**Kick-off: 1 kW AC servo motor**

Machine builders who buy our 400 V drives for feed axes and indexing tables want a motor from the same supplier. We need a low-inertia AC servo motor with absolute position feedback and no brake. Volume is 20,000 a year. It sells in the middle of the market, so cost matters, but not ahead of life.

**Performance**
- 1 kW: 3.18 N m continuous at 3000 rpm, 9.54 N m peak, 5000 rpm top speed. The drive gives 4.15 A continuous and 12.5 A peak.
- Rotor inertia at most 3 kg cm².
- Shaft load 490 N radial, 25 mm ahead of the mounting face, with 98 N axial. Bearings to last 20,000 h at 3000 rpm.
- Position to 17 bits a turn over RS-485 and 5 V. Turns are counted with the power off, from a battery in the drive's lead.

**Interfaces**
- Bolt circle and spigot diameter of IEC 60072 FF115: 100 mm square flange, 95 h7 spigot, four M8 screws on 115 mm, put in from the motor's side. The machine's 95 H7 bore goes right through its plate.
- Shaft end 24 h6, tip 45 mm ahead of the face, 8 x 7 x 32 key, M6 end thread.
- Our ready-made leads have 11 mm (power) and 7.5 mm (signal) jackets. They must stand a 100 N pull. The power lead must be changeable without opening the motor.

**Limits**
- At most 170 mm behind the mounting face, and 25 mm beyond the 100 mm square, on one side only.
- At most 5 kg without leads.
- IP65 without the plugs, with oil splash at the shaft.
- Continuous duty in 40 °C air, bolted to a 300 x 300 x 12 mm plate.

**Our side**
We build motors and own our tooling. The presses free for this line are rated 45 t and 80 t. Assembly must need no shims or selective fitting.

## Design

**What the shaft asks of the bearings**

The tip is fixed at 24 mm, and the front bearing has to pass over it, so its bore is 25 mm or more. With a front bearing centred 14.5 mm behind the mounting face and a rear one at 95 mm, the span is 80.5 mm. The 490 N acts 39.5 mm ahead of the front bearing, which then carries 490 x 120 / 80.5 = 730 N. The rear one carries 240 N. Adding 98 N of thrust and 90 N of preload, the front bearing's equivalent load is 0.56 x 730 + 2 x 188 = 785 N.

A slim 6005, at about 11 kN dynamic rating, gives some 15,000 h at 3000 rpm, which is short. A 6205 at 14 kN gives (14,000 / 785)³ million turns, or 31,500 h. I take the 6205, with a 6203 behind.

The front bearing is the fixed one: a collar and a circlip hold its inner ring, and a screwed plate clamps its outer ring. The rear outer ring floats on a wave washer, which preloads both bearings and takes up length errors without shims. An O-ring in its bore resists creep. Bending at the circlip groove is 490 x 32 / 1340 mm³ = 12 MPa before any notch factor, which is light work for C45.

**Torque inside a 100 mm square**

A distributed winding would make coil ends cross each other and lengthen the motor. I put one coil round each of twelve teeth, against ten poles. The ends stand only 8.4 mm beyond the stack, and a needle winds them in place.

The stack is 92 mm across and 45 mm long, and the air gap is 0.6 mm. With about 1 T in the gap a pole carries 0.48 mWb. Each phase has 4 x 48 = 192 turns, which gives 31.7 V at 1000 rpm and 0.91 N m/A. That makes 3.76 N m at 4.15 A and 11.3 N m at 12.5 A, before losses. At 5000 rpm the lines see 31.7 x 5 x 1.73 = 274 V of the 400.

Warm magnets set the number of turns. 42 turns of 0.8 mm wire would give 3.29 N m cold, but only 3.29 x 0.92 - 0.09 = 2.94 N m at 88 °C, after iron loss. 48 turns of that wire would leave the needle one turn to spare in five perfect layers. So the wire is 0.75 mm: the coil holds the same copper, and five layers have room for 52. The price is 18 W more copper loss and a frame some 10 °C hotter, which is also harder on the bearings' grease, the NBR seals and the encoder.

The sheets are M400-50A electrical steel, 0.5 mm thick, and the varnish that bonds them also insulates them from each other. A 0.35 mm sheet would lose less, but it takes 129 press strokes a stack where this takes 90. I estimate 24 t of cutting force, inside the 45 t press. Copper loss is 3 x 4.15² x 0.98 ohm x 1.36 when hot, or 69 W. Iron adds about 27 W by estimate, so roughly 96 W has to leave through the frame, which I put at 98 °C in 40 °C air. Drag in seal and bearings adds 0.08 N m x 314 rad/s = 25 W, most of it in the flange, beside the plate. If it warmed the frame as the other losses do, the frame would reach 40 + 58 x 121 / 96 = 113 °C.

Aramid liners, moulded end insulators and a moulded wedge in each slot mouth keep the wire 3 mm or more from steel along any surface. A ring-shaped circuit board joins the twelve coils, so nobody routes crossovers by hand. The pegs that locate it are unevenly spaced, so it fits at one angle only.

**A rotor that stays light and whole**

Surface magnets 3 mm thick sit in two rows of ten on sintered iron sleeves. The sleeves are keyed and bonded; a press fit would put hoop stress into sintered iron. Inertia adds up as sleeves 1.14, magnets 0.77, shaft 0.53 and the rest about 0.25, so 2.7 kg cm².

At 5000 rpm each 6.6 g magnet pulls outward with 44 N. If the glue let go, the 0.3 mm aramid band would carry 10 x 44 / 2π = 70 N a row over 6.75 mm², or 10 MPa. Aluminium rings at both ends are there to be drilled for balance.

**Frame and heat path**

A cast body in one piece with the flange would save a joint. But 1° of draft over 74 mm takes 1.3 mm a side from a wall that is only 4 mm at the flats. So the housing is a sawn 6063 extrusion, bored in one chucking, between an A380 front flange and rear bracket. At 20,000 a year the die-casting dies pay for themselves, and the castings are machined only at seats, joints and holes. The housing's corners are relieved to 7.8 mm radius, so M8 screws on 15 mm washers reach the flange from behind.

The stack is shrunk in by 0.1 mm, which is also the heat path. At 98 °C aluminium outgrows steel by 11e-6 x 92 x 78 = 0.08 mm, so 0.02 mm is left, and at 113 °C under 0.01 mm. I don't trust that alone with the torque: a 4 mm pin stands in a notch of the sheets and takes 9.54 / 0.045 = 210 N at peak. The heat path isn't settled yet: an H7 bore alone varies by 0.035 mm, so the fit must be worked out with its tolerances.

Four M4 x 90 screws tie flange, housing and bracket together. At 3 kN each they hold 4 x 3000 x 0.15 x 0.053 = 95 N m by friction. With M4 their passages keep 2 mm of wall to the corner reliefs. The price is a length outside the standard's list, which has to be ordered specially.

**Keeping oil and water out**

The FKM lip seal sits in its own carrier, which comes off with the motor shut. Its land on the shaft measures 24.9 mm, so the bearing passes without scoring it; hardening and grinding aren't in the model yet. At 5000 rpm the lip sees 6.5 m/s. O-rings seal the two housing registers and the carrier. Flat NBR gaskets under the cover and lead hoods are squeezed from 1 to 0.8 mm, down to solid feet. The carrier's screw holes lead inside, so those screws get sealing washers.

**Position and leads**

A separate disc and reader would be cheaper to buy, but the rear bearing's 0.02 mm of play in its seat would move one against the other, and we would have to align them. I buy a sealed 48 mm encoder with its own bearings. It draws onto a 9 mm taper by one M4 screw, and a spring plate keeps it from turning. A phenolic seat slows the bracket's heat on its way to it.

Both leads leave the same side through die-cast hoods, each with a rubber grommet squeezed onto the jacket by a saddle. I estimate 200 N of hold on the power lead and 130 N on the signal lead. The power lead's inner plug passes a 16 x 9.6 mm window in the bracket, with the earth screw beside it, so that lead changes from outside. The earth core is the longest and parts last.

**Assembly**

1. Wind and varnish the stator, then drop it into the heated housing from the rear, over the pin.
2. Push the bracket in with its O-rings and wave washer.
3. Build and balance the rotor and press the rear bearing on. Press on the flange with its clamped front bearing, then fit the circlip and seal carrier.
4. Guide the rotor in and tighten the tie screws crosswise. Press in the oil seal and the key.
5. Fit seat, encoder and cover, then the power lead. Lock the rotor with direct current and store the encoder offset.

**Check against the brief**

- Continuous torque: to be tested, with 2% in hand at best. At 98 °C the magnets are about 9% weaker, and iron loss takes about 0.09 N m, which leaves 3.76 x 0.91 - 0.09 = 3.33 N m. I estimate 0.08 N m of drag in seal and bearings, so 3.25 N m reaches the shaft. At 113 °C the magnets would be 11% weaker, and 3.76 x 0.89 - 0.09 - 0.08 = 3.18 N m leaves nothing in hand, so the stack must grow before release; 17 mm of length and 0.3 kg cm² of inertia are free for it. This is the tightest figure in the motor. A winding trial must also show that the needle lays 48 turns where five perfect layers hold 52.
- Peak torque: to be tested. Warm magnets give 11.3 x 0.91 = 10.3 N m, which leaves 8% in hand for losses and saturation, or 5% at 113 °C; saturation must be worked out first. With 42 turns they would give only 9.9 x 0.92 = 9.1 N m.
- Top speed: the 274 V is without load, and the inductive drop at 4.15 A has yet to be worked out; running and balance to be tested.
- Inertia: met, 2.7 of 3 kg cm².
- Shaft load and bearing life: met for the motor's bearings in fatigue, 31,500 h; the life of their grease at 98 to 113 °C is to be worked out from the maker's curves, then tested. The encoder's own bearings need the supplier's word.
- Position, battery count and interface: met by the bought encoder.
- Flange and shaft end: met, with 9 mm holes on 115 mm and a 23.99 mm shaft, tip 45 mm ahead, 8 x 7 x 32 key and M6 thread. The spigot is 94.98 mm over 3.7 mm of cylinder, then steps in to an 88 mm crest, so it locates over a short length.
- Length: met, 153 of 170 mm. Side projection: met, 20 of 25 mm, on one side.
- Mass: met by estimate, 4.3 of 5 kg (rotor 1.15, stator 1.4, frame 1.3, the rest 0.45).
- IP65 and oil splash: to be tested, once the seal is turned round. Its main lip is drawn facing the motor and must face the oil, with the land under both lips.
- Lead pull: to be tested. Power lead changed from outside: met.
- Continuous duty at 40 °C: to be tested, also for the encoder, whose heat limit the supplier must state. NBR seals stand about 100 °C for long, so for 113 °C they must become FKM. A frame this hot burns skin; its warning mark isn't drawn yet. There is no temperature sensor, so the drive must protect the winding by calculation.
- Presses: met by estimate, 24 t for the sheets on the 45 t press. The bearing's 3 mm clamp plate needs 415 x 3 x 0.8 x 510 x 1.2 = 610 kN, or 62 t, on the 80 t press.
- No shims or selective fitting: met for the bearings. The wave washer has 0.8 mm of travel, and the front ring's 0.2 mm nip covers its 0.12 mm width tolerance. The stator's fit is open.
- Cost: not costed.

One more trade-off: a new encoder must be aligned to the rotor, so changing it is a repair-shop job.

design.py (build123d, millimetres) builds the pieces and their assembly, and ends with product, the parts list, where each made piece names the folder of its shop programs. Its other words: bodies: what moves as one, the first standing still; joins: how the copies of a body hold; joints: a tree, each at 0 in the pose drawn; flexible: thin and springy; cables: drawn only; order: each copy with the way it comes from, and how far; show: about six seconds of the product at work; in_place: wound, tied or threaded where it sits; carries: the load of its use; yearly: how many are made in a year; spec: the ratings, loads, sizes and flows of such a product; drives: what moves each axis; tools: tool points with their payload. Part 1 of 2:

FILE: design.py
"""AC servo motor: 1 kW, 400 V class, 100 mm flange, 17-bit absolute encoder, no brake."""

from functools import cache
from math import cos, radians, sin, tan

from build123d import *


# Pieces are built about the shaft's axis, z toward the rear. A size named ..._AT is a station behind the mounting face.
FRAME = 100
HALF = FRAME / 2
STOCK = 0.6  # left on cast faces that are machined
DRAFT, CORE_DRAFT = 1, 2.5
LEAD_IN = 0.5
TAP_DRILL = {3: 2.5, 4: 3.3, 6: 5}
PITCH = {3: 0.5, 4: 0.7, 6: 1}
CLEAR = {3: 3.4, 4: 4.5}

# Mounting face, IEC 60072 FF115
MOUNT_PCD, MOUNT_D, EDGE_BREAK = 115, 9, 0.4
RING_D, RING_H = 88, 5  # the spigot's crest
SPIGOT_D, SPIGOT_H = 94.98, 4.1

# Front flange
PLATE_T, PLATE_CORNER = 10, 10
RECESS_D, RECESS_AT = 81, 5
BOSS_D, BOSS_AT, CARRIER_T = 63, -2.5, 2.5
CARRIER_CORD, CARRIER_CHAMFER = 1, 1.35  # an O-ring squeezed 21 % in the corner of the recess
SEALING_WASHER, SPOT_FACE = (6, 3.2, 0.5), (6.3, 1)  # under screws whose holes lead inside
NOTCH_W, NOTCH_AT = 11, 7
TIE_X, TIE_Y = 44.5, -28.5  # the right-hand one of four tie screws
TIE_LENGTH = 90  # longer than ISO 4762 lists, with its head and socket
RETAINER_PCD, RETAINER_THREAD = 73, (3, 8, 9)  # each hole is tapped from the front for the seal carrier, and from the rear for the retainer
WEB_T, HUB_D, RIB_T, SCREW_RIB_T = 3.5, 60, 3, 6.5
NECK_CORES = [[(48.3, 9.5, 1.2), (48.3, 31.2, 3), (33.9, 31.2, 1.2), (42.5, 20, 30)], [(48.3, -9.5, 1.2), (41.2, -21.7, 1.5), (48.3, -21.7, 1.5)]]  # corners and their radii, on each side
NECK_SLOTS = [(47.2, 0, 30, 2.9, 8.5), (47.15, 45, 9, 2.6, 7), (47.3, -32, 16, 2.6, 6)]  # radius, angle, length, width and depth
FRONT_REGISTER_D, FRONT_REGISTER_BORE = 90, 83
REGISTER_PLAY = 0.04
CORD, GROOVE_W, GROOVE_DEPTH, GROOVE_FROM_FACE = 1.5, 2, 1.15, 1.8  # O-rings

# Housing
HOUSING_AT, BRACKET_AT = 14, 88
RELIEF_R, RELIEF_EDGE = 7.8, 4.5  # room for M8 socket screws on ISO 7092 washers
EXTRUDED_BORE, TIE_PORT = 88, 4.8
REAR_REGISTER_D, REAR_REGISTER_L = 94, 6

# Bearings and seal: bore, outside, width, outside of the inner ring
FRONT_BEARING, FRONT_BEARING_AT = (25, 52, 15, 33.6), 7  # 6205, sealed
REAR_BEARING, REAR_BEARING_AT = (17, 40, 12, 24.4), 89  # 6203, sealed
RETAINER_AT = FRONT_BEARING_AT + FRONT_BEARING[2]
NIP = 0.2  # the outer ring stands proud of its hub, so that the retainer clamps it with 850 N
FLANGE_L = RETAINER_AT - NIP
WAVE_AT = REAR_BEARING_AT + REAR_BEARING[2]
SEAL_D, SEAL_W = 37, 7
SEAL_LEAD_IN = (0.8, 20)  # ISO 6194-1: length and angle at the mouth of the seal's bore
SEAL_STOP_D, SEAL_STOP_T, BEARING_RELIEF_D, SEAL_COLLAR_D = 34.5, 1.2, 45, 43
RETAINER_T, RETAINER_BORE, RETAINER_D, RETAINER_LOBE, RETAINER_SINK = 3, 46, 60, 5, 6.72
WAVE_GAP, WAVE_T, WAVE_D, WAVE_BORE = 1.5, 0.4, 39.4, 33
CLIP_GROOVE_D, CLIP_GROOVE_W, CLIP_T = 23.9, 1.3, 1.2  # DIN 471

# Shaft end, 24 h6, with a DIN 6885 A key
SHAFT_D, TIP_AT, LAND_AT = 23.99, -45, -7
KEY_W, KEY_H, KEY_L, KEY_DEPTH, KEY_AT, KEY_ANGLE = 8, 7, 32, 4, -25, 12
END_THREAD, END_SINK = (6, 20, 24), 8.5  # size, thread depth, drill depth
JOURNAL_FIT = 0.01  # k5
LAND_D, JOURNAL_AT = 24.9, 4.2  # the seal's land lies within 25 h11, ISO 6194-1, and the bearing passes over it without touching it
COLLAR_D, CORE_SEAT_D, REAR_SHOULDER_D = 31, 28, 22
STUB_D, STUB_THREAD = 13, (4, 11, 14)
TAPER_D, TAPER_AT, TAPER_L, TAPER = 9, 112, 10, 1 / 10  # the encoder's 9 mm taper, from its gauge plane
STUB_END_AT = TAPER_AT + TAPER_L

# Stator
SLOTS, TOOTH_ANGLE = 12, 15
STATOR_D, STATOR_BORE, SHRINK_FIT = 92, 53.2, 0.1  # 0.02 is left at 98 C; pin, shoulder and the bracket's register hold the stack at any heat
STATOR_PIN, STATOR_PIN_R, STATOR_PIN_ANGLE, STATOR_PIN_FIT = (4, 5), 44.6, 135, 0.02
KEY_NOTCH_W, KEY_NOTCH_R = STATOR_PIN[0] + 0.1, STATOR_PIN_R - 0.15
SHEET_T, SHEETS, STACK_AT = 0.5, 90, 36.5
STACK_L = SHEET_T * SHEETS
TOOTH_W, SHOE_R, YOKE_R, SLOT_MOUTH, SLOT_CORNER = 7.5, 28.5, 41.6, 2.8, 0.5
PEG_R, PEG_ANGLES = 41.8, (45, 165, -165, -45)  # uneven, so that insulators and ring fit one way only
STACK_HOLE, STACK_PEG, RING_PEG_D = 2, (1.7, 4), 2.2  # the pegs' play in the stack takes up the scatter of the moulding's shrinkage
# Liner, wedge and insulators keep the wire 3 mm or more from the steel, along any surface.
LINER_T, WEDGE_T, WEDGE_PLAY, BLADE_T = 0.25, 1, 0.2, 1.2
INSULATOR_T, CROWN_H, FENCE_H, WALL_H = 3, 4, 8, 10.5
INSULATOR_D, INSULATOR_WALL, FENCE_R, TOOTH_CORE = 85.8, 1.2, 27, (8, 3.5, 2)
LINER_L = STACK_L + 2 * INSULATOR_T
# The needle keeps its lane; beside it, five layers of 0.82 enamelled wire have room for 12 + 12 + 12 + 10 + 6 = 52 turns.
COIL_R, COIL_BUILD, NEEDLE_LANE, WIRE_D = (29.9, 40.4), 4.4, 2.4, 0.75
TURNS = 48
TERMINAL, TERMINAL_R, TERMINAL_PITCH, TERMINAL_DEPTH, TERMINAL_FIT = (1, 8), 28.4, 4.6, 3, 0.01
RING_BOARD_D, RING_BOARD_BORE, BOARD_T = INSULATOR_D, 53, 1.6
RING_BOARD_AT = STACK_AT + STACK_L + WALL_H
TERMINAL_HOLE, PHASE_HOLE = 1.3, 1.5
HEADER, HEADER_X, HEADER_Y, HEADER_PITCH, HEADER_PINS_X = (10, 16.4, 6.4), 40.6, -4.3, 5, 33  # its body, the middle of its mouth, and its pins

# Rotor
POLES, ROWS = 10, 2
ROW_L = STACK_L / ROWS
SLEEVE_D, MAGNET_T, MAGNET_GAP, BAND_T = 45.4, 3, 2, 0.3
SLEEVE_RIB_H, SLEEVE_KEYWAY_R = 0.8, 17.3
SLEEVE_KEYWAY_W = KEY_W + 0.2  # as sintered; the retaining compound fills the play at the key's flanks
COUNTER_GROOVE_R = 15.1  # a shallow groove opposite the keyway balances the room that the key leaves empty
SLEEVE_BORE = CORE_SEAT_D + 0.03  # keyed and bonded, so that the sintered iron has no hoop stress
BALANCE_D, BALANCE_T, BALANCE_FIT = 49, 3, 0.06  # a ring gains 0.03 on the shaft when hot

# Rear bracket and encoder cover
BRACKET_L, BODY_L = 20, 153
WAIST_R, WAIST_ARC, LOBE_EDGE = 49.5, 40, 6
LUG_R, LUG_L, TIE_THREAD = 4.3, 16, (4, 10.5, 13)
CAVITY_D, BRACKET_WALL, REAR_HUB_D, PAD_H = 88, 4.5, 48, 2.5
LOBE_CORE, OUTLET_LOBE_CORE = (44.2, 21.8, 5.8), (43.2, 23, 4.8)  # place and diameter
REAR_PLAY, HUB_HOLE_D, WAVE_RELIEF_D = 0.02, 24.8, 31
CREEP_RING_AT = REAR_BEARING_AT + REAR_BEARING[2] / 2  # an O-ring keeps the floating outer ring from creeping round
GASKET_T, GASKET_GAP, GASKET_W = 1, 0.8, 3.4
FOOT_D, FOOT_HOLE = 5.6, 5.8  # feet round the screws pass through a gasket and set its squeeze
SEAT_AT = BRACKET_AT + BRACKET_L
COVER_AT = SEAT_AT + GASKET_GAP
COVER_L, COVER_INSET = BODY_L - COVER_AT, BRACKET_L * tan(radians(DRAFT))
COVER_EDGE = 2.5
COVER_WALL, COVER_PCD, COVER_EAR_T, CHANNEL_R, COVER_RIB = 2.3, 88, 5, 4.6, (8, 8)
COVER_THREAD, COVER_BOSS_L = (3, 7.5, 9.5), 12
LABEL, LABEL_AT = (44, 28, 0.2), 125

# Encoder: a sealed unit on its own bearings, carried by the shaft's taper and kept from turning by a spring plate
ENCODER_D, ENCODER_L, ENCODER_HUB_D, SPRING_PLATE_T, SPRING_PLATE_GAP, SPRING_TAB_W = 48, 26, 14, 0.3, 2, 8
ENCODER_WEB, HUB_HEAD_BORE = (1, 3), 8  # the web under the central screw: its gap to the shaft's end and its thickness
HUB_SCREW_AT = STUB_END_AT + sum(ENCODER_WEB)
SEAT_D, SEAT_BASE, SEAT_BORE, SEAT_L = 72, 2.5, 28, TAPER_AT - SEAT_AT
SEAT_SPIGOT_D, SEAT_SPIGOT_H, POST_D, POST_PCD, POST_ANGLE = 33, 1.5, 12, 59, 60  # phenolic is brittle: each screw stands 2 d or more from the edge of post and rim
SOCKET_X, SOCKET_AT, SOCKET_WAYS, SOCKET_PITCH, SOCKET_BODY = 19, 131, 7, 1.5, (6, 14, 5)

# Lead outlets on the right side
HOOD_BASE, HOOD_BOX, HOOD_WALL, HOOD_SCREWS = (42.4, 19.4, 2.5), (30, 19), 2, 36
HOOD_PAD, HOOD_THREAD, HOOD_OPENING = (5.8, 12), (3, 5.5, 6.5), (24.8, 13.4)  # the pads stand on the casting and set the gasket's squeeze
WINDOW = (16, 9.6)  # either inner plug passes it
GROMMET_R, GROMMET_H, GROMMET_SQUEEZE, GROMMET_TAIL = 7, 8.5, 0.15, 4
GROMMET_LIP, GROMMET_COLLAR = (0.9, 1.5), (1.5, 1.5)  # inside the wall and outside the clamp: height and thickness
CRADLE_L, SADDLE_W, SADDLE_T, SADDLE_EAR, SADDLE_SCREWS, SADDLE_DROP = 8.5, 7.6, 1.8, 2.5, 23.6, 0.7
EARTH, EARTH_DEPTH = (8.4, 2.5), 10  # under the power hood, beside the window
POWER_OUTLET_AT, ENCODER_OUTLET_AT = 98.3, 130.5

# Leads and plugs, 4.2 mm pitch
POWER_LEAD_D, ENCODER_LEAD_D = 11, 7.5
CORE_D, SIGNAL_D = 1.7, 1
SHELL_W, SHELL_L, SHELL_H, SHELL_SCREWS, SHELL_SCREW_Y = 23, 25, 17, 16, 3.8
PLUG_PITCH, PRONG_W, PRONG_L, PLUG_BODY_L = 4.2, 3.5, 8, 11


UPRIGHT, HANGING = (Align.CENTER, Align.CENTER, Align.MIN), (Align.CENTER, Align.CENTER, Align.MAX)


def polar(r, angle):
    return r * cos(radians(angle)), r * sin(radians(angle))


def lean(depth, angle=CORE_DRAFT):
    return depth * tan(radians(angle))


def level(z, facing=1):
    """A sketch plane across the axis."""
    return Plane((0, 0, z), x_dir=(1, 0, 0), z_dir=(0, 0, facing))


def outline(points, plane=Plane.XY):
    """A closed sketch through (u, v), or (u, v, corner radius)."""
    with BuildSketch(plane) as sketch:
        with BuildLine():
            Polyline([p[:2] for p in points], close=True)
        make_face()
        for u, v, radius in (p for p in points if len(p) == 3):
            fillet(sketch.vertices().sort_by_distance((u, v, 0))[0], radius)
    return sketch.sketch


def section(points):
    """A half section through (radius, z), to revolve about the axis."""
    return outline(points, Plane.XZ)


def tube(outside, bore, start, end):
    return section([(bore / 2, start), (outside / 2, start), (outside / 2, end), (bore / 2, end)])


@cache
def tapped_hole(size, thread, drilled):
    """The room of a blind tapped hole, from z = 0 downward."""
    core = TAP_DRILL[size] / 2
    with BuildPart() as hole:
        revolve(section([(0, 0), (size / 2, 0), (size / 2, -thread), (core, -thread), (core, -drilled), (0, -drilled - lean(core, 20))]), Axis.Z)
    return hole.part


TIES = [(TIE_X, TIE_Y), (-TIE_Y, TIE_X), (-TIE_X, -TIE_Y), (TIE_Y, -TIE_X)]
MOUNTS = [polar(MOUNT_PCD / 2, 45 + 90 * k) for k in range(4)]
COVER_SCREWS = [polar(COVER_PCD / 2, 45 + 90 * k) for k in range(4)]
RETAINER_SCREWS = [polar(RETAINER_PCD / 2, 120 * k) for k in range(3)]
POSTS = [polar(POST_PCD / 2, POST_ANGLE + 120 * k) for k in range(3)]
TEETH = [TOOTH_ANGLE + 360 / SLOTS * k for k in range(SLOTS)]
GAPS = [angle - 180 / SLOTS for angle in TEETH]


def housing_outline(z):
    """The square with its corners relieved for the mounting bolts."""
    side = 2 * (HALF - MOUNTS[0][0] + RELIEF_R)
    with BuildSketch(level(z)) as sketch:
        Rectangle(FRAME, FRAME)
        with GridLocations(FRAME, FRAME, 2, 2):
            RectangleRounded(side, side, RELIEF_R, mode=Mode.SUBTRACT)
        fillet([v for v in sketch.vertices() if max(abs(v.X), abs(v.Y)) > HALF - 0.01], RELIEF_EDGE)
    return sketch.sketch


def lobed_outline(z, inset=0):
    """Four flats with hollow corners between them: the bracket's and the cover's section."""
    with BuildSketch(level(z)) as sketch:
        Rectangle(FRAME - 2 * inset, FRAME - 2 * inset)
        with PolarLocations(WAIST_R + WAIST_ARC, 4, 45):
            Circle(WAIST_ARC + inset, mode=Mode.SUBTRACT)
        fillet(sketch.vertices(), LOBE_EDGE - inset)
    return sketch.sketch


def register(diameter, face, length):
    """From a joint face along its register to the end; length is negative toward the front."""
    r, way = (diameter - REGISTER_PLAY) / 2, 1 if length > 0 else -1
    return [(r, face), (r, face + length - way * LEAD_IN), (r - LEAD_IN, face + length)]


# Front flange: the turned faces, as (radius, station)
FLANGE_FACE = [(RECESS_D / 2 + LEAD_IN, -RING_H), (RING_D / 2, -RING_H), (SPIGOT_D / 2 - EDGE_BREAK, -SPIGOT_H), (SPIGOT_D / 2, EDGE_BREAK - SPIGOT_H), (SPIGOT_D / 2, 0), (0.72 * FRAME, 0)]
RECESS = [(RECESS_D / 2 + LEAD_IN, -RING_H), (RECESS_D / 2, -RING_H + LEAD_IN), (RECESS_D / 2, RECESS_AT), (SEAL_STOP_D / 2, RECESS_AT)]
FRONT_BEARING_SEAT = [(FRONT_BEARING[1] / 2 + LEAD_IN, FLANGE_L), (FRONT_BEARING[1] / 2, FLANGE_L - LEAD_IN), (FRONT_BEARING[1] / 2, FRONT_BEARING_AT),
                      (BEARING_RELIEF_D / 2, FRONT_BEARING_AT), (BEARING_RELIEF_D / 2, RECESS_AT + SEAL_STOP_T), (SEAL_STOP_D / 2, RECESS_AT + SEAL_STOP_T)]
FRONT_REGISTER = register(FRONT_REGISTER_D, HOUSING_AT, FLANGE_L - HOUSING_AT)
FRONT_GROOVE_AT = HOUSING_AT + GROOVE_FROM_FACE


def neck_cores():
    with BuildPart() as cores:
        for corners in NECK_CORES:
            extrude(outline([(x, -y, radius) for x, y, radius in corners], level(HOUSING_AT + STOCK, -1)), HOUSING_AT - 2, dir=(0, 0, -1), taper=CORE_DRAFT)
        for radius, angle, length, width, depth in NECK_SLOTS:
            with BuildSketch(level(HOUSING_AT + STOCK, -1)):
                with PolarLocations(radius, 1, -angle):
                    SlotOverall(length, width, rotation=90)
            extrude(amount=depth, taper=CORE_DRAFT)
    return cores.part


@cache
def flange_casting():
    ring, end, floor = -RING_H - STOCK, FLANGE_L + STOCK, RECESS_AT + WEB_T
    spigot_r, register_r = SPIGOT_D / 2 + STOCK, FRONT_REGISTER_D / 2 + STOCK
    bearing_r, recess_r, cavity_r = FRONT_BEARING[1] / 2 - STOCK, RECESS_D / 2 - STOCK, FRONT_REGISTER_BORE / 2
    with BuildPart() as neck:
        extrude(housing_outline(PLATE_T), HOUSING_AT - PLATE_T + STOCK)
        draft(neck.faces().sort_by(Axis.Z)[1:-1], level(PLATE_T), 1.5 * DRAFT)
    # six pockets leave ribs between hub and register
    with BuildPart() as pockets:
        with BuildSketch(level(end, -1)) as mouths:
            Circle(cavity_r)
            Circle(HUB_D / 2, mode=Mode.SUBTRACT)
            with PolarLocations(RETAINER_PCD / 2, 3):
                Rectangle(20, SCREW_RIB_T, mode=Mode.SUBTRACT)
            with PolarLocations(RETAINER_PCD / 2, 3, 60):
                Rectangle(20, RIB_T, mode=Mode.SUBTRACT)
            fillet(mouths.vertices(), 2.5)
        extrude(amount=end - floor, taper=CORE_DRAFT)
        fillet(pockets.edges().group_by(Axis.Z)[0], 1)
    with BuildPart() as casting:
        with BuildSketch(level(PLATE_T, -1)):
            RectangleRounded(FRAME, FRAME, PLATE_CORNER)
        extrude(amount=PLATE_T + STOCK, taper=1.5 * DRAFT)
        chamfer(casting.faces().sort_by(Axis.Z)[0].edges(), STOCK + EDGE_BREAK)
        add(neck.part)
        # ring, register and bearing hub
        revolve(section([(0, ring), (RING_D / 2, ring), (spigot_r - lean(SPIGOT_H), -SPIGOT_H - STOCK / 2, 0.8), (spigot_r, -STOCK), (cavity_r + 1, -STOCK),
                         (cavity_r + 1, HOUSING_AT), (register_r + lean(8, DRAFT), HOUSING_AT), (register_r, end), (0, end)]), Axis.Z)
        # recess and bearing bore; the web between them lets the metal cross and is bored out
        revolve(section([(0, ring), (recess_r, ring), (recess_r - lean(RING_H + RECESS_AT), RECESS_AT - STOCK, 1), (0, RECESS_AT - STOCK)]), Axis.Z, mode=Mode.SUBTRACT)
        revolve(section([(0, end), (bearing_r, end), (bearing_r - lean(FRONT_BEARING[2]), FRONT_BEARING_AT + STOCK, 1), (0, FRONT_BEARING_AT + STOCK)]), Axis.Z, mode=Mode.SUBTRACT)
        # notches for the tie screws
        with BuildSketch(level(ring)):
            with PolarLocations(0, 4):
                with Locations((TIE_X + NOTCH_W / 2, TIE_Y)):
                    SlotCenterToCenter(NOTCH_W, NOTCH_W + 2 * lean(RING_H - 2))
        extrude(amount=NOTCH_AT - ring, taper=CORE_DRAFT, mode=Mode.SUBTRACT)
        # the mounting holes are cored, and so are the neck and the tie screws' holes
        with BuildSketch(level(-STOCK)):
            with Locations(*MOUNTS):
                Circle(MOUNT_D / 2 - STOCK / 2)
        extrude(amount=PLATE_T + STOCK, taper=CORE_DRAFT, mode=Mode.SUBTRACT)
        with PolarLocations(0, 4):
            add(neck_cores(), mode=Mode.SUBTRACT)
        with BuildSketch(level(HOUSING_AT + STOCK, -1)):
            with Locations(*[(x, -y) for x, y in TIES]):
                Circle(CLEAR[4] / 2 - STOCK / 3)
        extrude(amount=HOUSING_AT + STOCK - NOTCH_AT - 1, taper=CORE_DRAFT, mode=Mode.SUBTRACT)
        add(pockets.part, mode=Mode.SUBTRACT)
    return casting.part


@cache
def make_front_flange():
    far = FLANGE_FACE[-1][0]
    with BuildPart() as flange:
        add(flange_casting())
        revolve(section([(0, -2 * RING_H), (0, RECESS_AT), *RECESS[:0:-1], *FLANGE_FACE, (far, -2 * RING_H)]), Axis.Z, mode=Mode.SUBTRACT)
        revolve(section([(far, HOUSING_AT), *FRONT_REGISTER, *FRONT_BEARING_SEAT, (SEAL_STOP_D / 2, 0), (0, 0), (0, 2 * FLANGE_L), (far, 2 * FLANGE_L)]), Axis.Z, mode=Mode.SUBTRACT)
        revolve(tube(FRONT_REGISTER_D + 1, FRONT_REGISTER_D - 2 * GROOVE_DEPTH, FRONT_GROOVE_AT, FRONT_GROOVE_AT + GROOVE_W), Axis.Z, mode=Mode.SUBTRACT)
        for spots, diameter in ((MOUNTS, MOUNT_D), (TIES, CLEAR[4])):
            with Locations(*spots):
                Hole(diameter / 2)
        with Locations(*RETAINER_SCREWS):
            with Locations(Location((0, 0, RECESS_AT), (180, 0, 0)), (0, 0, FLANGE_L)):
                add(tapped_hole(*RETAINER_THREAD), mode=Mode.SUBTRACT)
        with Locations(*MOUNTS):
            Cone(MOUNT_D / 2 + EDGE_BREAK, MOUNT_D / 2 - EDGE_BREAK, 2 * EDGE_BREAK, align=UPRIGHT, mode=Mode.SUBTRACT)
    return flange.part


# Seal carrier: the outer bearing cap, z = 0 on the face of its boss
CARRIER_L, CARRIER_R = RECESS_AT - BOSS_AT, (RECESS_D - 0.08) / 2
CARRIER_RIM = [(CARRIER_R - CARRIER_CHAMFER, CARRIER_L), (CARRIER_R, CARRIER_L - CARRIER_CHAMFER), (CARRIER_R, CARRIER_L - CARRIER_T)]
SEAL_SEAT = [(SEAL_D / 2, CARRIER_L), (SEAL_D / 2, SEAL_LEAD_IN[0]), (SEAL_D / 2 + lean(*SEAL_LEAD_IN), 0)]


@cache
def carrier_casting():
    back, rim, boss_r, collar_r, seal_r = CARRIER_L + STOCK, CARRIER_L - CARRIER_T, BOSS_D / 2, SEAL_COLLAR_D / 2, SEAL_D / 2 - STOCK
    slope = lean(rim, 2 * CORE_DRAFT)
    with BuildPart() as casting:
        revolve(section([(seal_r - slope, 0), (boss_r, 0, 1), (boss_r + slope, rim, 0.8), (CARRIER_R + STOCK - 0.2, rim), (CARRIER_R + STOCK, back), (boss_r - CARRIER_T + slope, back),
                         (boss_r - CARRIER_T, CARRIER_T, 1), (collar_r + slope, CARRIER_T, 1), (collar_r, back), (seal_r, back)]), Axis.Z)
    return casting.part


@cache
def make_seal_carrier():
    with BuildPart() as carrier:
        add(carrier_casting())
        revolve(section([(0, 0), *SEAL_SEAT[::-1], *CARRIER_RIM, (HALF, CARRIER_L - CARRIER_T), (HALF, 2 * CARRIER_L), (0, 2 * CARRIER_L)]), Axis.Z, mode=Mode.SUBTRACT)
        with Locations(*[Location((x, y, CARRIER_L - CARRIER_T), (180, 0, 0)) for x, y in RETAINER_SCREWS]):
            CounterBoreHole(CLEAR[3] / 2, SPOT_FACE[0] / 2, SPOT_FACE[1])
    return carrier.part


# Housing: its bore from the rear to the front
HOUSING_L = BRACKET_AT - HOUSING_AT
HOUSING_BORE = [(REAR_REGISTER_D / 2 + LEAD_IN, HOUSING_L), (REAR_REGISTER_D / 2, HOUSING_L - 2 * LEAD_IN), (REAR_REGISTER_D / 2, HOUSING_L - REAR_REGISTER_L - 0.2),
                (STATOR_D / 2 + LEAD_IN, HOUSING_L - REAR_REGISTER_L - 0.2), (STATOR_D / 2, HOUSING_L - REAR_REGISTER_L - 0.2 - LEAD_IN), (STATOR_D / 2, STACK_AT - HOUSING_AT),
                (FRONT_REGISTER_D / 2, STACK_AT - HOUSING_AT), (FRONT_REGISTER_D / 2, 2 * LEAD_IN), (FRONT_REGISTER_D / 2 + LEAD_IN, 0)]
STATOR_PIN_FACE = Plane((*polar(MOUNT_PCD / 2 - RELIEF_R, STATOR_PIN_ANGLE), STACK_AT + STACK_L / 2 - HOUSING_AT), x_dir=(0, 0, 1), z_dir=(*polar(1, STATOR_PIN_ANGLE), 0))


@cache
def make_housing():
    with BuildPart() as housing:
        extrude(housing_outline(0), HOUSING_L)
        revolve(section([(0, HOUSING_L), *HOUSING_BORE, (0, 0)]), Axis.Z, mode=Mode.SUBTRACT)
        with Locations(*TIES):
            Hole(TIE_PORT / 2)
        # seat of the pin that keys the stator
        with Locations(STATOR_PIN_FACE.offset(1)):
            Hole((STATOR_PIN[0] - STATOR_PIN_FIT) / 2, depth=8)
    return housing.part


# Rear bracket: z = 0 on its joint face
WAVE_SEAT = WAVE_AT + WAVE_GAP - BRACKET_AT
BRACKET_FLOOR = BRACKET_L - BRACKET_WALL
REAR_REGISTER = register(REAR_REGISTER_D, 0, -REAR_REGISTER_L)
REAR_SEAT_R = (REAR_BEARING[1] + REAR_PLAY) / 2
REAR_BEARING_SEAT = [(REAR_SEAT_R + LEAD_IN, 0), (REAR_SEAT_R, LEAD_IN), (REAR_SEAT_R, WAVE_SEAT), (WAVE_RELIEF_D / 2, WAVE_SEAT), (WAVE_RELIEF_D / 2, BRACKET_FLOOR), (HUB_HOLE_D / 2, BRACKET_FLOOR)]
CREEP_GROOVE = (CREEP_RING_AT - BRACKET_AT - GROOVE_W / 2, CREEP_RING_AT - BRACKET_AT + GROOVE_W / 2)
SEAT_PILOT = [(SEAT_SPIGOT_D / 2 + 0.3, BRACKET_L), (SEAT_SPIGOT_D / 2, BRACKET_L - 0.3), (SEAT_SPIGOT_D / 2, BRACKET_L - SEAT_SPIGOT_H), (HUB_HOLE_D / 2, BRACKET_L - SEAT_SPIGOT_H)]


def side_face(z, inset, across):
    """A plane on the drafted right-hand flat, facing out; x lies across the axis or along it."""
    out, along = Vector(cos(radians(DRAFT)), 0, sin(radians(DRAFT))), Vector(-sin(radians(DRAFT)), 0, cos(radians(DRAFT)))
    return Plane((HALF - inset - lean(z, DRAFT), 0, z), x_dir=(0, 1, 0) if across else along, z_dir=out)


POWER_FACE = side_face(POWER_OUTLET_AT - BRACKET_AT, 0, True)
ENCODER_FACE = side_face(ENCODER_OUTLET_AT - COVER_AT, COVER_INSET, False)


def window(face, offset=0):
    """The room of an outlet's window, which a slide forms from the right side."""
    with BuildPart() as room:
        with BuildSketch(Plane(face.from_local_coords((offset, 0, 0)) + Vector(0.5, 0, 0), x_dir=(0, round(face.x_dir.Y), round(face.x_dir.Z)), z_dir=(-1, 0, 0))):
            RectangleRounded(*WINDOW, 1.2)
        extrude(amount=11, taper=CORE_DRAFT)
    return room.part


@cache
def bracket_casting():
    mouth, register_r, seat_r = -REAR_REGISTER_L - STOCK, REAR_REGISTER_D / 2 + STOCK, REAR_SEAT_R - STOCK
    with BuildPart() as casting:
        extrude(lobed_outline(-STOCK, -lean(STOCK, DRAFT)), BRACKET_L + 2 * STOCK, taper=DRAFT)
        with BuildSketch(level(-STOCK)):
            with Locations(*TIES):
                Circle(LUG_R + lean(LUG_L, DRAFT))
        extrude(amount=LUG_L + STOCK, taper=DRAFT)
        revolve(section([(0, mouth), (register_r, mouth), (register_r + lean(REAR_REGISTER_L), -STOCK), (0, -STOCK)]), Axis.Z)
        # room for the winding's end, round the bearing hub
        revolve(section([(0, mouth), (CAVITY_D / 2, mouth), (CAVITY_D / 2 - lean(BRACKET_FLOOR - mouth, 2.1), BRACKET_FLOOR, 1.5), (REAR_HUB_D / 2 + lean(BRACKET_FLOOR), BRACKET_FLOOR, 1.5),
                         (REAR_HUB_D / 2, -STOCK), (seat_r, -STOCK), (seat_r - lean(WAVE_SEAT), WAVE_SEAT - STOCK, 1), (0, WAVE_SEAT - STOCK)]), Axis.Z, mode=Mode.SUBTRACT)
        # bosses for the tapped holes
        with BuildSketch(level(BRACKET_FLOOR + 1, -1)):
            with PolarLocations(POST_PCD / 2 - 3, 3, -POST_ANGLE):
                SlotCenterToCenter(6, 7.5)
        extrude(amount=PAD_H + 1, taper=2 * CORE_DRAFT)
        with BuildSketch(level(BRACKET_FLOOR + 1, -1)):
            with PolarLocations(COVER_PCD / 2, 4, 45):
                Circle(4.2)
        extrude(amount=COVER_BOSS_L - BRACKET_WALL + 1, taper=CORE_DRAFT + 1)
        # the lobes are cored from under the cover
        with BuildSketch(level(BRACKET_L + STOCK, -1)):
            for sides, (x, y, diameter) in ((PolarLocations(0, 3, 90, 270), LOBE_CORE), (PolarLocations(0, 1), OUTLET_LOBE_CORE)):
                with sides:
                    with Locations((x, y), (x, -y)):
                        Circle(diameter / 2)
        extrude(amount=BRACKET_L - 2.5, taper=CORE_DRAFT, mode=Mode.SUBTRACT)
        add(window(POWER_FACE, HEADER_Y), mode=Mode.SUBTRACT)
    return casting.part


@cache
def make_rear_bracket():
    mouth = -2 * REAR_REGISTER_L
    with BuildPart() as bracket:
        add(bracket_casting())
        revolve(section([(FRAME, 0), *REAR_REGISTER, (CAVITY_D / 2 - 5, -REAR_REGISTER_L), (CAVITY_D / 2 - 5, 0), *REAR_BEARING_SEAT, *SEAT_PILOT[::-1],
                         (FRAME, BRACKET_L), (FRAME, 2 * BRACKET_L), (0, 2 * BRACKET_L), (0, mouth), (FRAME, mouth)]), Axis.Z, mode=Mode.SUBTRACT)
        revolve(tube(REAR_REGISTER_D + 1, REAR_REGISTER_D - 2 * GROOVE_DEPTH, -GROOVE_FROM_FACE - GROOVE_W, -GROOVE_FROM_FACE), Axis.Z, mode=Mode.SUBTRACT)
        revolve(tube(2 * (REAR_SEAT_R + GROOVE_DEPTH), REAR_BEARING[1] - 1, *CREEP_GROOVE), Axis.Z, mode=Mode.SUBTRACT)
        with Locations(*[Location((x, y, 0), (180, 0, 0)) for x, y in TIES]):
            add(tapped_hole(*TIE_THREAD), mode=Mode.SUBTRACT)
        with Locations(*[(x, y, BRACKET_L) for x, y in COVER_SCREWS]):
            add(tapped_hole(*COVER_THREAD), mode=Mode.SUBTRACT)
        with Locations(*POSTS):
            Hole(3 / 2)
        with Locations(POWER_FACE):
            with Locations(EARTH):
                Hole(4 / 2, depth=EARTH_DEPTH)
            with GridLocations(HOOD_SCREWS, 0, 2, 1):
                add(tapped_hole(*HOOD_THREAD), mode=Mode.SUBTRACT)
    return bracket.part


def corner_slots(z, radius):
    """Four slots that run outward from the cover's screws."""
    with BuildSketch(level(z, -1)) as sketch:
        with PolarLocations(COVER_PCD / 2 + 5, 4, 45):
            SlotCenterToCenter(10, 2 * radius)
    return sketch.sketch


@cache
def cover_room():
    floor = COVER_L - COVER_WALL
    with BuildPart() as room:
        extrude(lobed_outline(-STOCK, COVER_INSET + COVER_WALL), floor + STOCK, taper=1.5 * DRAFT)
        fillet(room.faces().sort_by(Axis.Z)[-1].edges(), 1)
        extrude(corner_slots(floor, CHANNEL_R + COVER_WALL + 0.2), floor + STOCK, taper=1.5 * DRAFT, mode=Mode.SUBTRACT)
        # rib for the outlet's blind screw holes
        with BuildSketch(level(floor, -1)):
            with Locations((HALF - COVER_INSET - lean(COVER_L, DRAFT) - 0.5, 0)):
                RectangleRounded(2 * COVER_RIB[1], COVER_RIB[0], 2.5)
        extrude(amount=floor + STOCK, taper=1.5 * DRAFT, mode=Mode.SUBTRACT)
    return room.part


@cache
def cover_casting():
    with BuildPart() as casting:
        extrude(lobed_outline(-STOCK, COVER_INSET - lean(STOCK, DRAFT)), COVER_L + STOCK, taper=DRAFT)
        fillet(casting.faces().sort_by(Axis.Z)[-1].edges(), COVER_EDGE)
        add(cover_room(), mode=Mode.SUBTRACT)
        extrude(corner_slots(COVER_L, CHANNEL_R), COVER_L - COVER_EAR_T, taper=1.5 * DRAFT, mode=Mode.SUBTRACT)
        with BuildSketch(level(-STOCK, -1)):
            with Locations(*COVER_SCREWS):
                Circle(FOOT_D / 2 + STOCK)
        extrude(amount=GASKET_GAP, taper=2 * CORE_DRAFT)
        add(window(ENCODER_FACE), mode=Mode.SUBTRACT)
    return casting.part


@cache
def make_encoder_cover():
    with BuildPart() as cover:
        add(cover_casting())
        split(bisect_by=Plane.XY)
        with Locations(*COVER_SCREWS):
            Cylinder(FOOT_D / 2, GASKET_GAP, align=HANGING)
            Hole(CLEAR[3] / 2)
        with Locations(ENCODER_FACE):
            with GridLocations(HOOD_SCREWS, 0, 2, 1):
                add(tapped_hole(*HOOD_THREAD), mode=Mode.SUBTRACT)
    return cover.part


@cache
def make_cover_gasket():
    with BuildSketch() as window:
        add(lobed_outline(0, COVER_INSET + GASKET_W))
        with Locations(*COVER_SCREWS):
            Circle(CHANNEL_R + 1.4, mode=Mode.SUBTRACT)
    with BuildPart() as gasket:
        extrude(lobed_outline(0, COVER_INSET), GASKET_T)
        extrude(window.sketch, GASKET_T, mode=Mode.SUBTRACT)
        with Locations(*COVER_SCREWS):
            Hole(FOOT_HOLE / 2)
    return gasket.part


@cache
def make_label():
    with BuildPart() as label:
        with BuildSketch():
            RectangleRounded(*LABEL[:2], 1.5)
        extrude(amount=LABEL[2])
    return label.part


@cache
def make_bearing_retainer():
    with BuildPart() as retainer:
        with BuildSketch() as plate:
            Circle(RETAINER_D / 2)
            with PolarLocations(RETAINER_PCD / 2 - 5, 3):
                SlotCenterToCenter(10, 2 * RETAINER_LOBE)
            fillet([v for v in plate.vertices() if abs(Vector(v).length - RETAINER_D / 2) < 0.01], 4)
        extrude(amount=RETAINER_T)
        Hole(RETAINER_BORE / 2)
        with Locations(*[(x, y, RETAINER_T) for x, y in RETAINER_SCREWS]):
            CounterSinkHole(CLEAR[3] / 2, RETAINER_SINK / 2, counter_sink_angle=90)
    return retainer.part


def on_tooth(u, v):
    """A point given along and across a tooth, in the frame of the slot beside it (the slot lies on +x)."""
    x, y = polar(u, 180 / SLOTS)
    return x + polar(v, 180 / SLOTS - 90)[0], y + polar(v, 180 / SLOTS - 90)[1]


def both_sides(points):
    return [*points, *[(p[0], -p[1], *p[2:]) for p in points[-2::-1]]]


def shoe_edge(inset, y):
    """The point of a shoe's back, inset into the slot, that lies y from the slot's middle."""
    x, corner_y = on_tooth(SHOE_R + inset, TOOTH_W / 2)
    return x + lean(corner_y - y, 180 / SLOTS), y


@cache
def slot(inset=0):
    """One slot from the bore to the yoke, or what a lining of some thickness leaves of it."""
    across, corner = TOOTH_W / 2 + inset, SLOT_CORNER - inset
    side = [(STATOR_BORE / 2 - 1.5, SLOT_MOUTH / 2), shoe_edge(inset, SLOT_MOUTH / 2), (*on_tooth(SHOE_R + inset, across), corner), on_tooth(STATOR_D / 2, across)]
    walls = outline(both_sides([*side, (HALF, 0)]))
    with BuildSketch() as sketch:
        add(walls)
        Circle(YOKE_R - inset, mode=Mode.INTERSECT)
        fillet([v for v in sketch.vertices() if v.X > COIL_R[1] - 1 and abs(v.Y) > 1], corner)
    return sketch.sketch


def slotted_ring(outside, bore):
    punch = slot()
    with BuildSketch() as sketch:
        Circle(outside / 2)
        Circle(bore / 2, mode=Mode.SUBTRACT)
        with PolarLocations(0, SLOTS, GAPS[0]):
            add(punch, mode=Mode.SUBTRACT)
    return sketch.sketch


def key_notch():
    with BuildSketch() as sketch:
        with PolarLocations(KEY_NOTCH_R + 2, 1, STATOR_PIN_ANGLE):
            RectangleRounded(4, KEY_NOTCH_W, 0.3)
    return sketch.sketch


PEGS = [polar(PEG_R, angle) for angle in PEG_ANGLES]
# start and finish of each coil
TERMINALS = [[tuple(Vector(TERMINAL_R, side * TERMINAL_PITCH / 2).rotate(Axis.Z, angle))[:2] for side in (-1, 1)] for angle in TEETH]
ALL_TERMINALS = [spot for pair in TERMINALS for spot in pair]
HEADER_PINS = [(HEADER_PINS_X, HEADER_Y + k * HEADER_PITCH) for k in (-1, 0, 1)]


@cache
def make_stator_lamination():
    with BuildPart() as lamination:
        extrude(slotted_ring(STATOR_D + SHRINK_FIT, STATOR_BORE), SHEET_T)
        extrude(key_notch(), SHEET_T, mode=Mode.SUBTRACT)
        with Locations(*PEGS):
            Hole(STACK_HOLE / 2)
    return lamination.part


@cache
def make_slot_liner():  # one folded strip from shoe tip to shoe tip
    with BuildPart() as liner:
        extrude(slot(), LINER_L, dir=(0, 0, 1))
        extrude(slot(LINER_T), LINER_L, dir=(0, 0, 1), mode=Mode.SUBTRACT)
    return liner.part


# Phase separator: a wedge under both shoes with a blade between the coils; z points outward from the wedge's tips
WEDGE_TIP = [on_tooth(SHOE_R + LINER_T + rise, TOOTH_W / 2 + LINER_T + WEDGE_PLAY) for rise in (0, WEDGE_T)]
WEDGE_R = WEDGE_TIP[1][0]


@cache
def make_phase_separator():
    half = [shoe_edge(LINER_T, 0), *WEDGE_TIP, shoe_edge(LINER_T + WEDGE_T, 0)]
    wings = [(y, x - WEDGE_R) for x, y in half] + [(-y, x - WEDGE_R) for x, y in WEDGE_TIP[::-1]]
    with BuildPart() as separator:
        extrude(outline(wings, Plane.XZ), LINER_L / 2, both=True)
        with BuildSketch(level(WEDGE_T / 2)):
            Rectangle(BLADE_T, LINER_L)
        extrude(amount=YOKE_R - LINER_T - 2 * WEDGE_PLAY - WEDGE_R - WEDGE_T / 2, taper=0.6)
    return separator.part


@cache
def make_end_insulator():  # a cap over every tooth
    wall_r, taper, fence_end = INSULATOR_D / 2, lean(WALL_H - INSULATOR_T, 0.6), COIL_R[0] - 0.1
    with BuildPart() as insulator:
        extrude(slotted_ring(INSULATOR_D, 2 * FENCE_R), INSULATOR_T)
        # crowns that the wire bends over, cored from below
        with BuildSketch(level(INSULATOR_T)):
            with PolarLocations(sum(COIL_R) / 2, SLOTS, TOOTH_ANGLE):
                Rectangle(COIL_R[1] - COIL_R[0] + 0.6, TOOTH_W + 2 * (LINER_T - CROWN_H + INSULATOR_T))
        extrude(amount=CROWN_H - INSULATOR_T)
        with BuildSketch():
            with PolarLocations(sum(COIL_R) / 2, SLOTS, TOOTH_ANGLE):
                RectangleRounded(*TOOTH_CORE[:2], 0.8)
        extrude(amount=TOOTH_CORE[2], taper=DRAFT, mode=Mode.SUBTRACT)
        # fences that keep the coils off the shoes and hold the terminals
        with BuildSketch(level(INSULATOR_T)):
            with PolarLocations((FENCE_R + fence_end) / 2, SLOTS, TOOTH_ANGLE):
                Rectangle(fence_end - FENCE_R, TOOTH_W - 0.1)
        extrude(amount=FENCE_H - INSULATOR_T, taper=0.6)
        with Locations(*[(x, y, FENCE_H) for x, y in ALL_TERMINALS]):
            Hole((TERMINAL[0] - TERMINAL_FIT) / 2, depth=TERMINAL_DEPTH)
        # wall that carries the connection ring
        revolve(section([(wall_r - INSULATOR_WALL, INSULATOR_T), (wall_r, INSULATOR_T), (wall_r, WALL_H), (wall_r - INSULATOR_WALL + taper, WALL_H)]), Axis.Z)
        Cone(wall_r, wall_r - lean(WALL_H, DRAFT), WALL_H, align=UPRIGHT, mode=Mode.INTERSECT)
        # pegs into the ring's notches and the stack's holes
        with Locations(*[(x, y, INSULATOR_T) for x, y in PEGS]):
            Cone(RING_PEG_D / 2 - 0.02, RING_PEG_D / 2 - 0.12, WALL_H + BOARD_T + 0.5 - INSULATOR_T, align=UPRIGHT)
        with Locations(*PEGS):
            Cone(STACK_PEG[0] / 2 - 0.2, STACK_PEG[0] / 2, STACK_PEG[1], align=HANGING)
    return insulator.part


@cache
def make_coil():  # its tooth lies on +x, and z = 0 in the middle of the stack
    width, length, bend, half = TOOTH_W + 2 * LINER_T, STACK_L + 2 * CROWN_H, CROWN_H - INSULATOR_T, 180 / SLOTS
    kept = NEEDLE_LANE / 2 / cos(radians(half)) + width / 2
    full_r = (COIL_BUILD + kept) / tan(radians(half))
    with BuildPart() as coil:
        for u in (COIL_R[0], full_r, COIL_R[1]):
            build = min(lean(u, half) - kept, COIL_BUILD)
            with BuildSketch(Plane.YZ.offset(u)):
                RectangleRounded(width + 2 * build, length + 2 * build, bend + build)
        loft(ruled=True)
        with BuildSketch(Plane.YZ):
            RectangleRounded(width, length, bend)
        extrude(amount=YOKE_R, mode=Mode.SUBTRACT)
        # start and finish of the wire, wrapped round their terminals
        with BuildSketch(level(STACK_L / 2 + FENCE_H)):
            with Locations((TERMINAL_R, TERMINAL_PITCH / 2), (TERMINAL_R, -TERMINAL_PITCH / 2)):
                Rectangle(full_r + 1 - TERMINAL_R, WIRE_D, align=(Align.MIN, Align.CENTER))
                Circle(TERMINAL[0] / 2 + WIRE_D)
                Circle(TERMINAL[0] / 2 + 0.02, mode=Mode.SUBTRACT)
        extrude(amount=WIRE_D)
    return coil.part


@cache
def make_connection_ring():
    with BuildPart() as board:
        revolve(tube(RING_BOARD_D, RING_BOARD_BORE, 0, BOARD_T), Axis.Z)
        with BuildSketch():
            for angle in PEG_ANGLES:
                with PolarLocations(PEG_R + 2, 1, angle):
                    SlotCenterToCenter(4, RING_PEG_D)
        extrude(amount=BOARD_T, mode=Mode.SUBTRACT)
        with Locations(*ALL_TERMINALS):
            Hole(TERMINAL_HOLE / 2)
        with Locations(*HEADER_PINS):
            Hole(PHASE_HOLE / 2)
    return board.part


# Shaft: each step's diameter and the station where it ends
CORE_SEAT_AT = STACK_AT - BALANCE_T
SHAFT_STEPS = [(SHAFT_D, LAND_AT), (LAND_D, JOURNAL_AT), (FRONT_BEARING[0] + JOURNAL_FIT, RETAINER_AT), (COLLAR_D, CORE_SEAT_AT), (CORE_SEAT_D, STACK_AT + STACK_L + BALANCE_T + 1),
               (REAR_SHOULDER_D, REAR_BEARING_AT), (REAR_BEARING[0] + JOURNAL_FIT, WAVE_AT + 1), (STUB_D, TAPER_AT - 2)]
KEYWAYS = [(KEY_AT, SHAFT_D / 2 - KEY_DEPTH), (STACK_AT + STACK_L / 2, CORE_SEAT_D / 2 - KEY_DEPTH)]  # middle station, floor's radius


def on_taper(station, stock=0):
    return (TAPER_D - TAPER * (station - TAPER_AT)) / 2 + stock, station


def shaft_profile(steps=SHAFT_STEPS, stock=0):
    """From the tip to the rear end; each step has a lead-in on the side that parts come from."""
    points, start, before = [], TIP_AT, 0
    for diameter, end in steps:
        r = diameter / 2
        rise = min(LEAD_IN, r - before)
        points += [(r - rise, start), (r, start + LEAD_IN)] if end <= CORE_SEAT_AT else [(r, start)]
        points += [(r, end - LEAD_IN), (r - LEAD_IN, end)] if end > CORE_SEAT_AT else [(r, end)]
        start, before = end, r
    points += [on_taper(start, stock), on_taper(STUB_END_AT - 0.3, stock), on_taper(STUB_END_AT, stock - 0.3)]
    return [p for p, q in zip(points, points[1:] + [(0, 0)]) if abs(p[0] - q[0]) + abs(p[1] - q[1]) > 0.05]


@cache
def make_shaft():
    with BuildPart() as shaft:
        revolve(section([(0, TIP_AT), *shaft_profile(), (0, STUB_END_AT)]), Axis.Z)
        revolve(tube(COLLAR_D, CLIP_GROOVE_D, FRONT_BEARING_AT - CLIP_GROOVE_W, FRONT_BEARING_AT), Axis.Z, mode=Mode.SUBTRACT)
        for middle, floor in KEYWAYS:
            with BuildSketch(Plane.XZ.offset(floor)):
                with Locations((0, middle)):
                    SlotOverall(KEY_L, KEY_W, rotation=90)
            extrude(amount=KEY_H, mode=Mode.SUBTRACT)
        with Locations(Location((0, 0, TIP_AT), (180, 0, 0))):
            add(tapped_hole(*END_THREAD), mode=Mode.SUBTRACT)
        with Locations((0, 0, STUB_END_AT)):
            add(tapped_hole(*STUB_THREAD), mode=Mode.SUBTRACT)
        # countersinks
        revolve(section([(0, TIP_AT), (END_SINK / 2, TIP_AT), (0, TIP_AT + END_SINK / 2)]), Axis.Z, mode=Mode.SUBTRACT)
        revolve(section([(0, STUB_END_AT), (END_SINK / 3, STUB_END_AT), (0, STUB_END_AT - END_SINK / 3)]), Axis.Z, mode=Mode.SUBTRACT)
    return shaft.part


@cache
def make_key():
    with BuildPart() as key:
        with BuildSketch(Plane.XZ):
            SlotOverall(KEY_L, KEY_W, rotation=90)
        extrude(amount=KEY_H)
        chamfer(key.faces().sort_by(Axis.Y)[0].edges(), 0.3)
    return key.part


def sleeve_outline():
    """A round with a rib between each two magnets."""
    with BuildSketch() as sketch:
        Circle(SLEEVE_D / 2)
        with PolarLocations(SLEEVE_D / 2, POLES, 180 / POLES):
            RectangleRounded(2 * SLEEVE_RIB_H, MAGNET_GAP - 0.2, 0.3)
    return sketch.sketch


def keyed_bore(diameter):
    with BuildSketch() as sketch:
        Circle(diameter / 2)
        with Locations((0, -SLEEVE_KEYWAY_R / 2)):
            RectangleRounded(SLEEVE_KEYWAY_W, SLEEVE_KEYWAY_R, 0.25)
        with Locations((0, COUNTER_GROOVE_R / 2)):
            RectangleRounded(SLEEVE_KEYWAY_W, COUNTER_GROOVE_R, 0.25)
    return sketch.sketch


@cache
def make_rotor_sleeve():
    with BuildPart() as sleeve:
        extrude(sleeve_outline(), ROW_L)
        extrude(keyed_bore(SLEEVE_BORE), ROW_L, mode=Mode.SUBTRACT)
    return sleeve.part


@cache
def make_magnet():
    with BuildPart() as magnet:
        revolve(tube(SLEEVE_D + 2 * MAGNET_T, SLEEVE_D + 0.04, 0, ROW_L), Axis.Z)
        for side in (1, -1):
            split(bisect_by=Plane((0, 0, 0), z_dir=(*polar(1, side * (180 / POLES - 90)), 0)).offset(MAGNET_GAP / 2))
    return magnet.part


def balance_ring_profile():
    bore = (CORE_SEAT_D - BALANCE_FIT) / 2
    return [(bore + 0.3, 0), (BALANCE_D / 2, 0), (BALANCE_D / 2, BALANCE_T), (bore + 0.3, BALANCE_T), (bore, BALANCE_T - 0.3), (bore, 0.3)]


@cache
def make_balance_ring():
    with BuildPart() as ring:
        revolve(section(balance_ring_profile()), Axis.Z)
    return ring.part

@cache
def make_encoder_seat():  # shields the encoder from the bracket's heat
    r, spigot_r, spigot_end = SEAT_D / 2, SEAT_SPIGOT_D / 2 - 0.08, 0.2 - SEAT_SPIGOT_H
    with BuildPart() as seat:
        revolve(section([(SEAT_BORE / 2, spigot_end), (spigot_r - 0.05, spigot_end), (spigot_r, 0), (r, 0), (r - 0.1, SEAT_BASE), (SEAT_BORE / 2 + 0.15, SEAT_BASE)]), Axis.Z)
        with Locations(*POSTS):
            Cone(POST_D / 2 + 0.15, POST_D / 2, SEAT_L, align=UPRIGHT)
            Cone(CLEAR[3] / 2, CLEAR[3] / 2 + 0.07, SEAT_L, align=UPRIGHT, mode=Mode.SUBTRACT)
    return seat.part


# Outlet hood: z = 0 on the gasket, and the lead leaves toward -y through a wall and over a cradle
HOOD_FRONT = -HOOD_BASE[1] / 2
CRADLE_END, CRADLE_TOP, SADDLE_Y = HOOD_FRONT - CRADLE_L, GROMMET_H - SADDLE_DROP, HOOD_FRONT - CRADLE_L / 2
GROMMET_Y = HOOD_FRONT + HOOD_WALL + lean(GROMMET_H)  # where the grommet's lip bears


def hood_room():
    with BuildPart() as room:
        with BuildSketch():
            RectangleRounded(HOOD_BOX[0] - 2 * HOOD_WALL, HOOD_BASE[1] - 2 * HOOD_WALL, 1.5)
        extrude(amount=HOOD_BOX[1] - HOOD_WALL, taper=CORE_DRAFT)
        fillet(room.faces().sort_by(Axis.Z)[-1].edges(), 0.6)
    return room.part


@cache
def hood_casting():
    with BuildPart() as cradle:
        with BuildSketch():
            with Locations((0, CRADLE_END)):
                RectangleRounded(HOOD_BOX[0], CRADLE_L + 6, 2, align=(Align.CENTER, Align.MIN))
        extrude(amount=CRADLE_TOP, taper=1.5 * DRAFT)
        with BuildSketch(Plane.XZ):
            with Locations((0, GROMMET_H)):
                Circle(GROMMET_R + 0.1)
        extrude(amount=-CRADLE_END, mode=Mode.SUBTRACT)
    with BuildPart() as casting:
        with BuildSketch():
            RectangleRounded(HOOD_BOX[0], HOOD_BASE[1], 3)
        extrude(amount=HOOD_BOX[1], taper=1.5 * DRAFT)
        fillet(casting.faces().sort_by(Axis.Z)[-1].edges(), 2.2)
        add(cradle.part)
        # ears, and the pads under them
        with BuildSketch():
            RectangleRounded(*HOOD_BASE[:2], 3)
        extrude(amount=HOOD_BASE[2], taper=CORE_DRAFT)
        with BuildSketch(level(0, -1)):
            with GridLocations(HOOD_BASE[0] - HOOD_PAD[0], 0, 2, 1):
                RectangleRounded(*HOOD_PAD, 1)
        extrude(amount=GASKET_GAP, taper=2 * CORE_DRAFT)
        add(hood_room(), mode=Mode.SUBTRACT)
    return casting.part


@cache
def make_outlet_hood():
    with BuildPart() as hood:
        add(hood_casting())
        with BuildSketch(Plane.XZ):
            with Locations((0, GROMMET_H)):
                Circle(GROMMET_R)
        extrude(amount=-CRADLE_END, mode=Mode.SUBTRACT)
        with GridLocations(HOOD_SCREWS, 0, 2, 1):
            Hole(CLEAR[3] / 2)
        with Locations((0, SADDLE_Y)):
            with GridLocations(SADDLE_SCREWS, 0, 2, 1):
                Hole(3 / 2)
    return hood.part


def saddle_room():
    with BuildPart() as room:
        Cylinder(GROMMET_R, 2 * SADDLE_W, rotation=(90, 0, 0))
    return room.part


@cache
def make_cable_saddle():  # screwed down solid, it squeezes the grommet onto the jacket
    with BuildPart() as saddle:
        Cylinder(GROMMET_R + SADDLE_T, SADDLE_W, rotation=(90, 0, 0))
        with BuildSketch():
            RectangleRounded(HOOD_BOX[0], SADDLE_W, 2)
        extrude(amount=GROMMET_R + SADDLE_T + 1, taper=CORE_DRAFT, mode=Mode.INTERSECT)
        with BuildSketch():
            RectangleRounded(HOOD_BOX[0], SADDLE_W, 2)
        extrude(amount=SADDLE_EAR, taper=CORE_DRAFT)
        add(saddle_room(), mode=Mode.SUBTRACT)
        with GridLocations(SADDLE_SCREWS, 0, 2, 1):
            Cone(CLEAR[3] / 2 - 0.1, CLEAR[3] / 2 + 0.1, SADDLE_EAR, align=UPRIGHT, mode=Mode.SUBTRACT)
    return saddle.part


@cache
def make_outlet_gasket():  # forked round the hood's pads
    with BuildPart() as gasket:
        with BuildSketch():
            RectangleRounded(*HOOD_BASE[:2], 1.5)
            RectangleRounded(*HOOD_OPENING, 1, mode=Mode.SUBTRACT)
            with GridLocations(HOOD_BASE[0], 0, 2, 1):
                RectangleRounded(2 * HOOD_PAD[0], HOOD_PAD[1] + 0.2, 1, mode=Mode.SUBTRACT)
        extrude(amount=GASKET_T)
    return gasket.part


GROOVE_L = GROMMET_Y - CRADLE_END
GROMMET_L = GROOVE_L + GROMMET_COLLAR[1] + GROMMET_TAIL


def grommet_bore(lead):
    return lead - 0.2 * (GROMMET_R - lead / 2)


def grommet(lead):  # wall and clamp lie in the groove between its lip, at z = 0, and its collar
    bore, sleeve, lip, collar = grommet_bore(lead) / 2, GROMMET_R + GROMMET_SQUEEZE, GROMMET_R + GROMMET_LIP[0], GROMMET_R + GROMMET_COLLAR[0]
    with BuildPart() as part:
        revolve(section([(bore, -GROMMET_LIP[1]), (GROMMET_R - 0.2, -GROMMET_LIP[1]), (lip, -0.4), (lip, 0), (sleeve, 0), (sleeve, GROOVE_L), (collar, GROOVE_L), (collar, GROOVE_L + GROMMET_COLLAR[1]),
                         (lead / 2 + 1.5, GROOVE_L + GROMMET_COLLAR[1]), (lead / 2 + 0.8, GROMMET_L), (bore, GROMMET_L)]), Axis.Z)
    return part.part


@cache
def make_power_grommet():
    return grommet(POWER_LEAD_D)


@cache
def make_encoder_grommet():
    return grommet(ENCODER_LEAD_D)


# Bought parts


@cache
def ring(outside, bore, length):
    with BuildPart() as part:
        revolve(tube(outside, bore, 0, length), Axis.Z)
    return part.part


@cache
def bearing_ring(sizes, outer):
    bore, outside, width, middle = sizes
    pitch_r, ball_r, land = (bore + outside) / 4, 0.14 * (outside - bore), bore + outside - middle
    with BuildPart() as part:
        revolve(tube(outside, land, 0, width) if outer else tube(middle, bore, 0, width), Axis.Z)
        chamfer([e for e in part.edges().filter_by(GeomType.CIRCLE) if abs(2 * e.radius - (outside if outer else bore)) < 0.01], 0.5)
        if outer:
            revolve(tube(land, middle + 0.6, 0.4, width - 0.4), Axis.Z)
        with Locations((0, 0, width / 2)):
            Torus(pitch_r, ball_r if outer else ball_r + 0.02, mode=Mode.ADD if outer else Mode.SUBTRACT)
    return part.part


@cache
def make_oil_seal():
    r, lip = SEAL_D / 2, LAND_D / 2 - 0.3
    with BuildPart() as seal:
        revolve(section([(r, 0, 0.5), (r, SEAL_W - 0.6), (r - 0.3, SEAL_W), (r - 1.5, SEAL_W), (r - 1.5, 2.6), (lip + 2, 2.6), (lip + 2, 6), (lip + 0.8, 6), (lip, 4.8), (lip + 0.9, 3), (lip + 0.9, 1.6),
                         (lip + 0.35, 0.4), (r - 4, 0.2, 0.3), (r - 3.3, 1.4, 0.3), (r - 2.6, 1.4, 0.3), (r - 2.1, 0, 0.3)]), Axis.Z)
    return seal.part


@cache
def o_ring(bore, cord=CORD):
    with BuildPart() as part:
        Torus((bore + cord) / 2, cord / 2)
    return part.part


@cache
def make_circlip():
    with BuildPart() as clip:
        with BuildSketch():
            with Locations((0, -0.5)):
                Circle(CLIP_GROOVE_D / 2 + 2.5)
            with Locations((-2.6, 14.2), (2.6, 14.2)):
                Circle(2)
                Circle(1, mode=Mode.SUBTRACT)
            Circle(CLIP_GROOVE_D / 2, mode=Mode.SUBTRACT)
            Rectangle(1.6, 20, align=(Align.CENTER, Align.MIN), mode=Mode.SUBTRACT)
        extrude(amount=CLIP_T)
    return clip.part


@cache
def make_wave_washer():  # four waves, 2.3 high when free; drawn 0.2 higher than its gap
    rise = WAVE_GAP + 0.2 - WAVE_T
    rims = [Edge.make_spline([Vector(*polar(d / 2, a), rise * (1 + cos(radians(4 * a))) / 2) for a in range(0, 360, 15)], periodic=True) for d in (WAVE_BORE, WAVE_D)]
    with BuildPart() as washer:
        add(Solid.extrude(Face.make_surface_from_curves(*rims), (0, 0, WAVE_T)))
    return washer.part


@cache
def cap_screw(size, length):  # ISO 4762
    head, key = {4: (7, 3)}[size]
    with BuildPart() as screw:
        revolve(section([(0, -length), (0.38 * size, -length), (size / 2, 0.12 * size - length), (size / 2, 0), (head / 2, 0), (head / 2, 0.9 * size), (0.45 * head, size), (0, size)]), Axis.Z)
        with BuildSketch(level(size)):
            RegularPolygon(key / 2, 6, major_radius=False)
        extrude(amount=-0.55 * size, mode=Mode.SUBTRACT)
    return screw.part
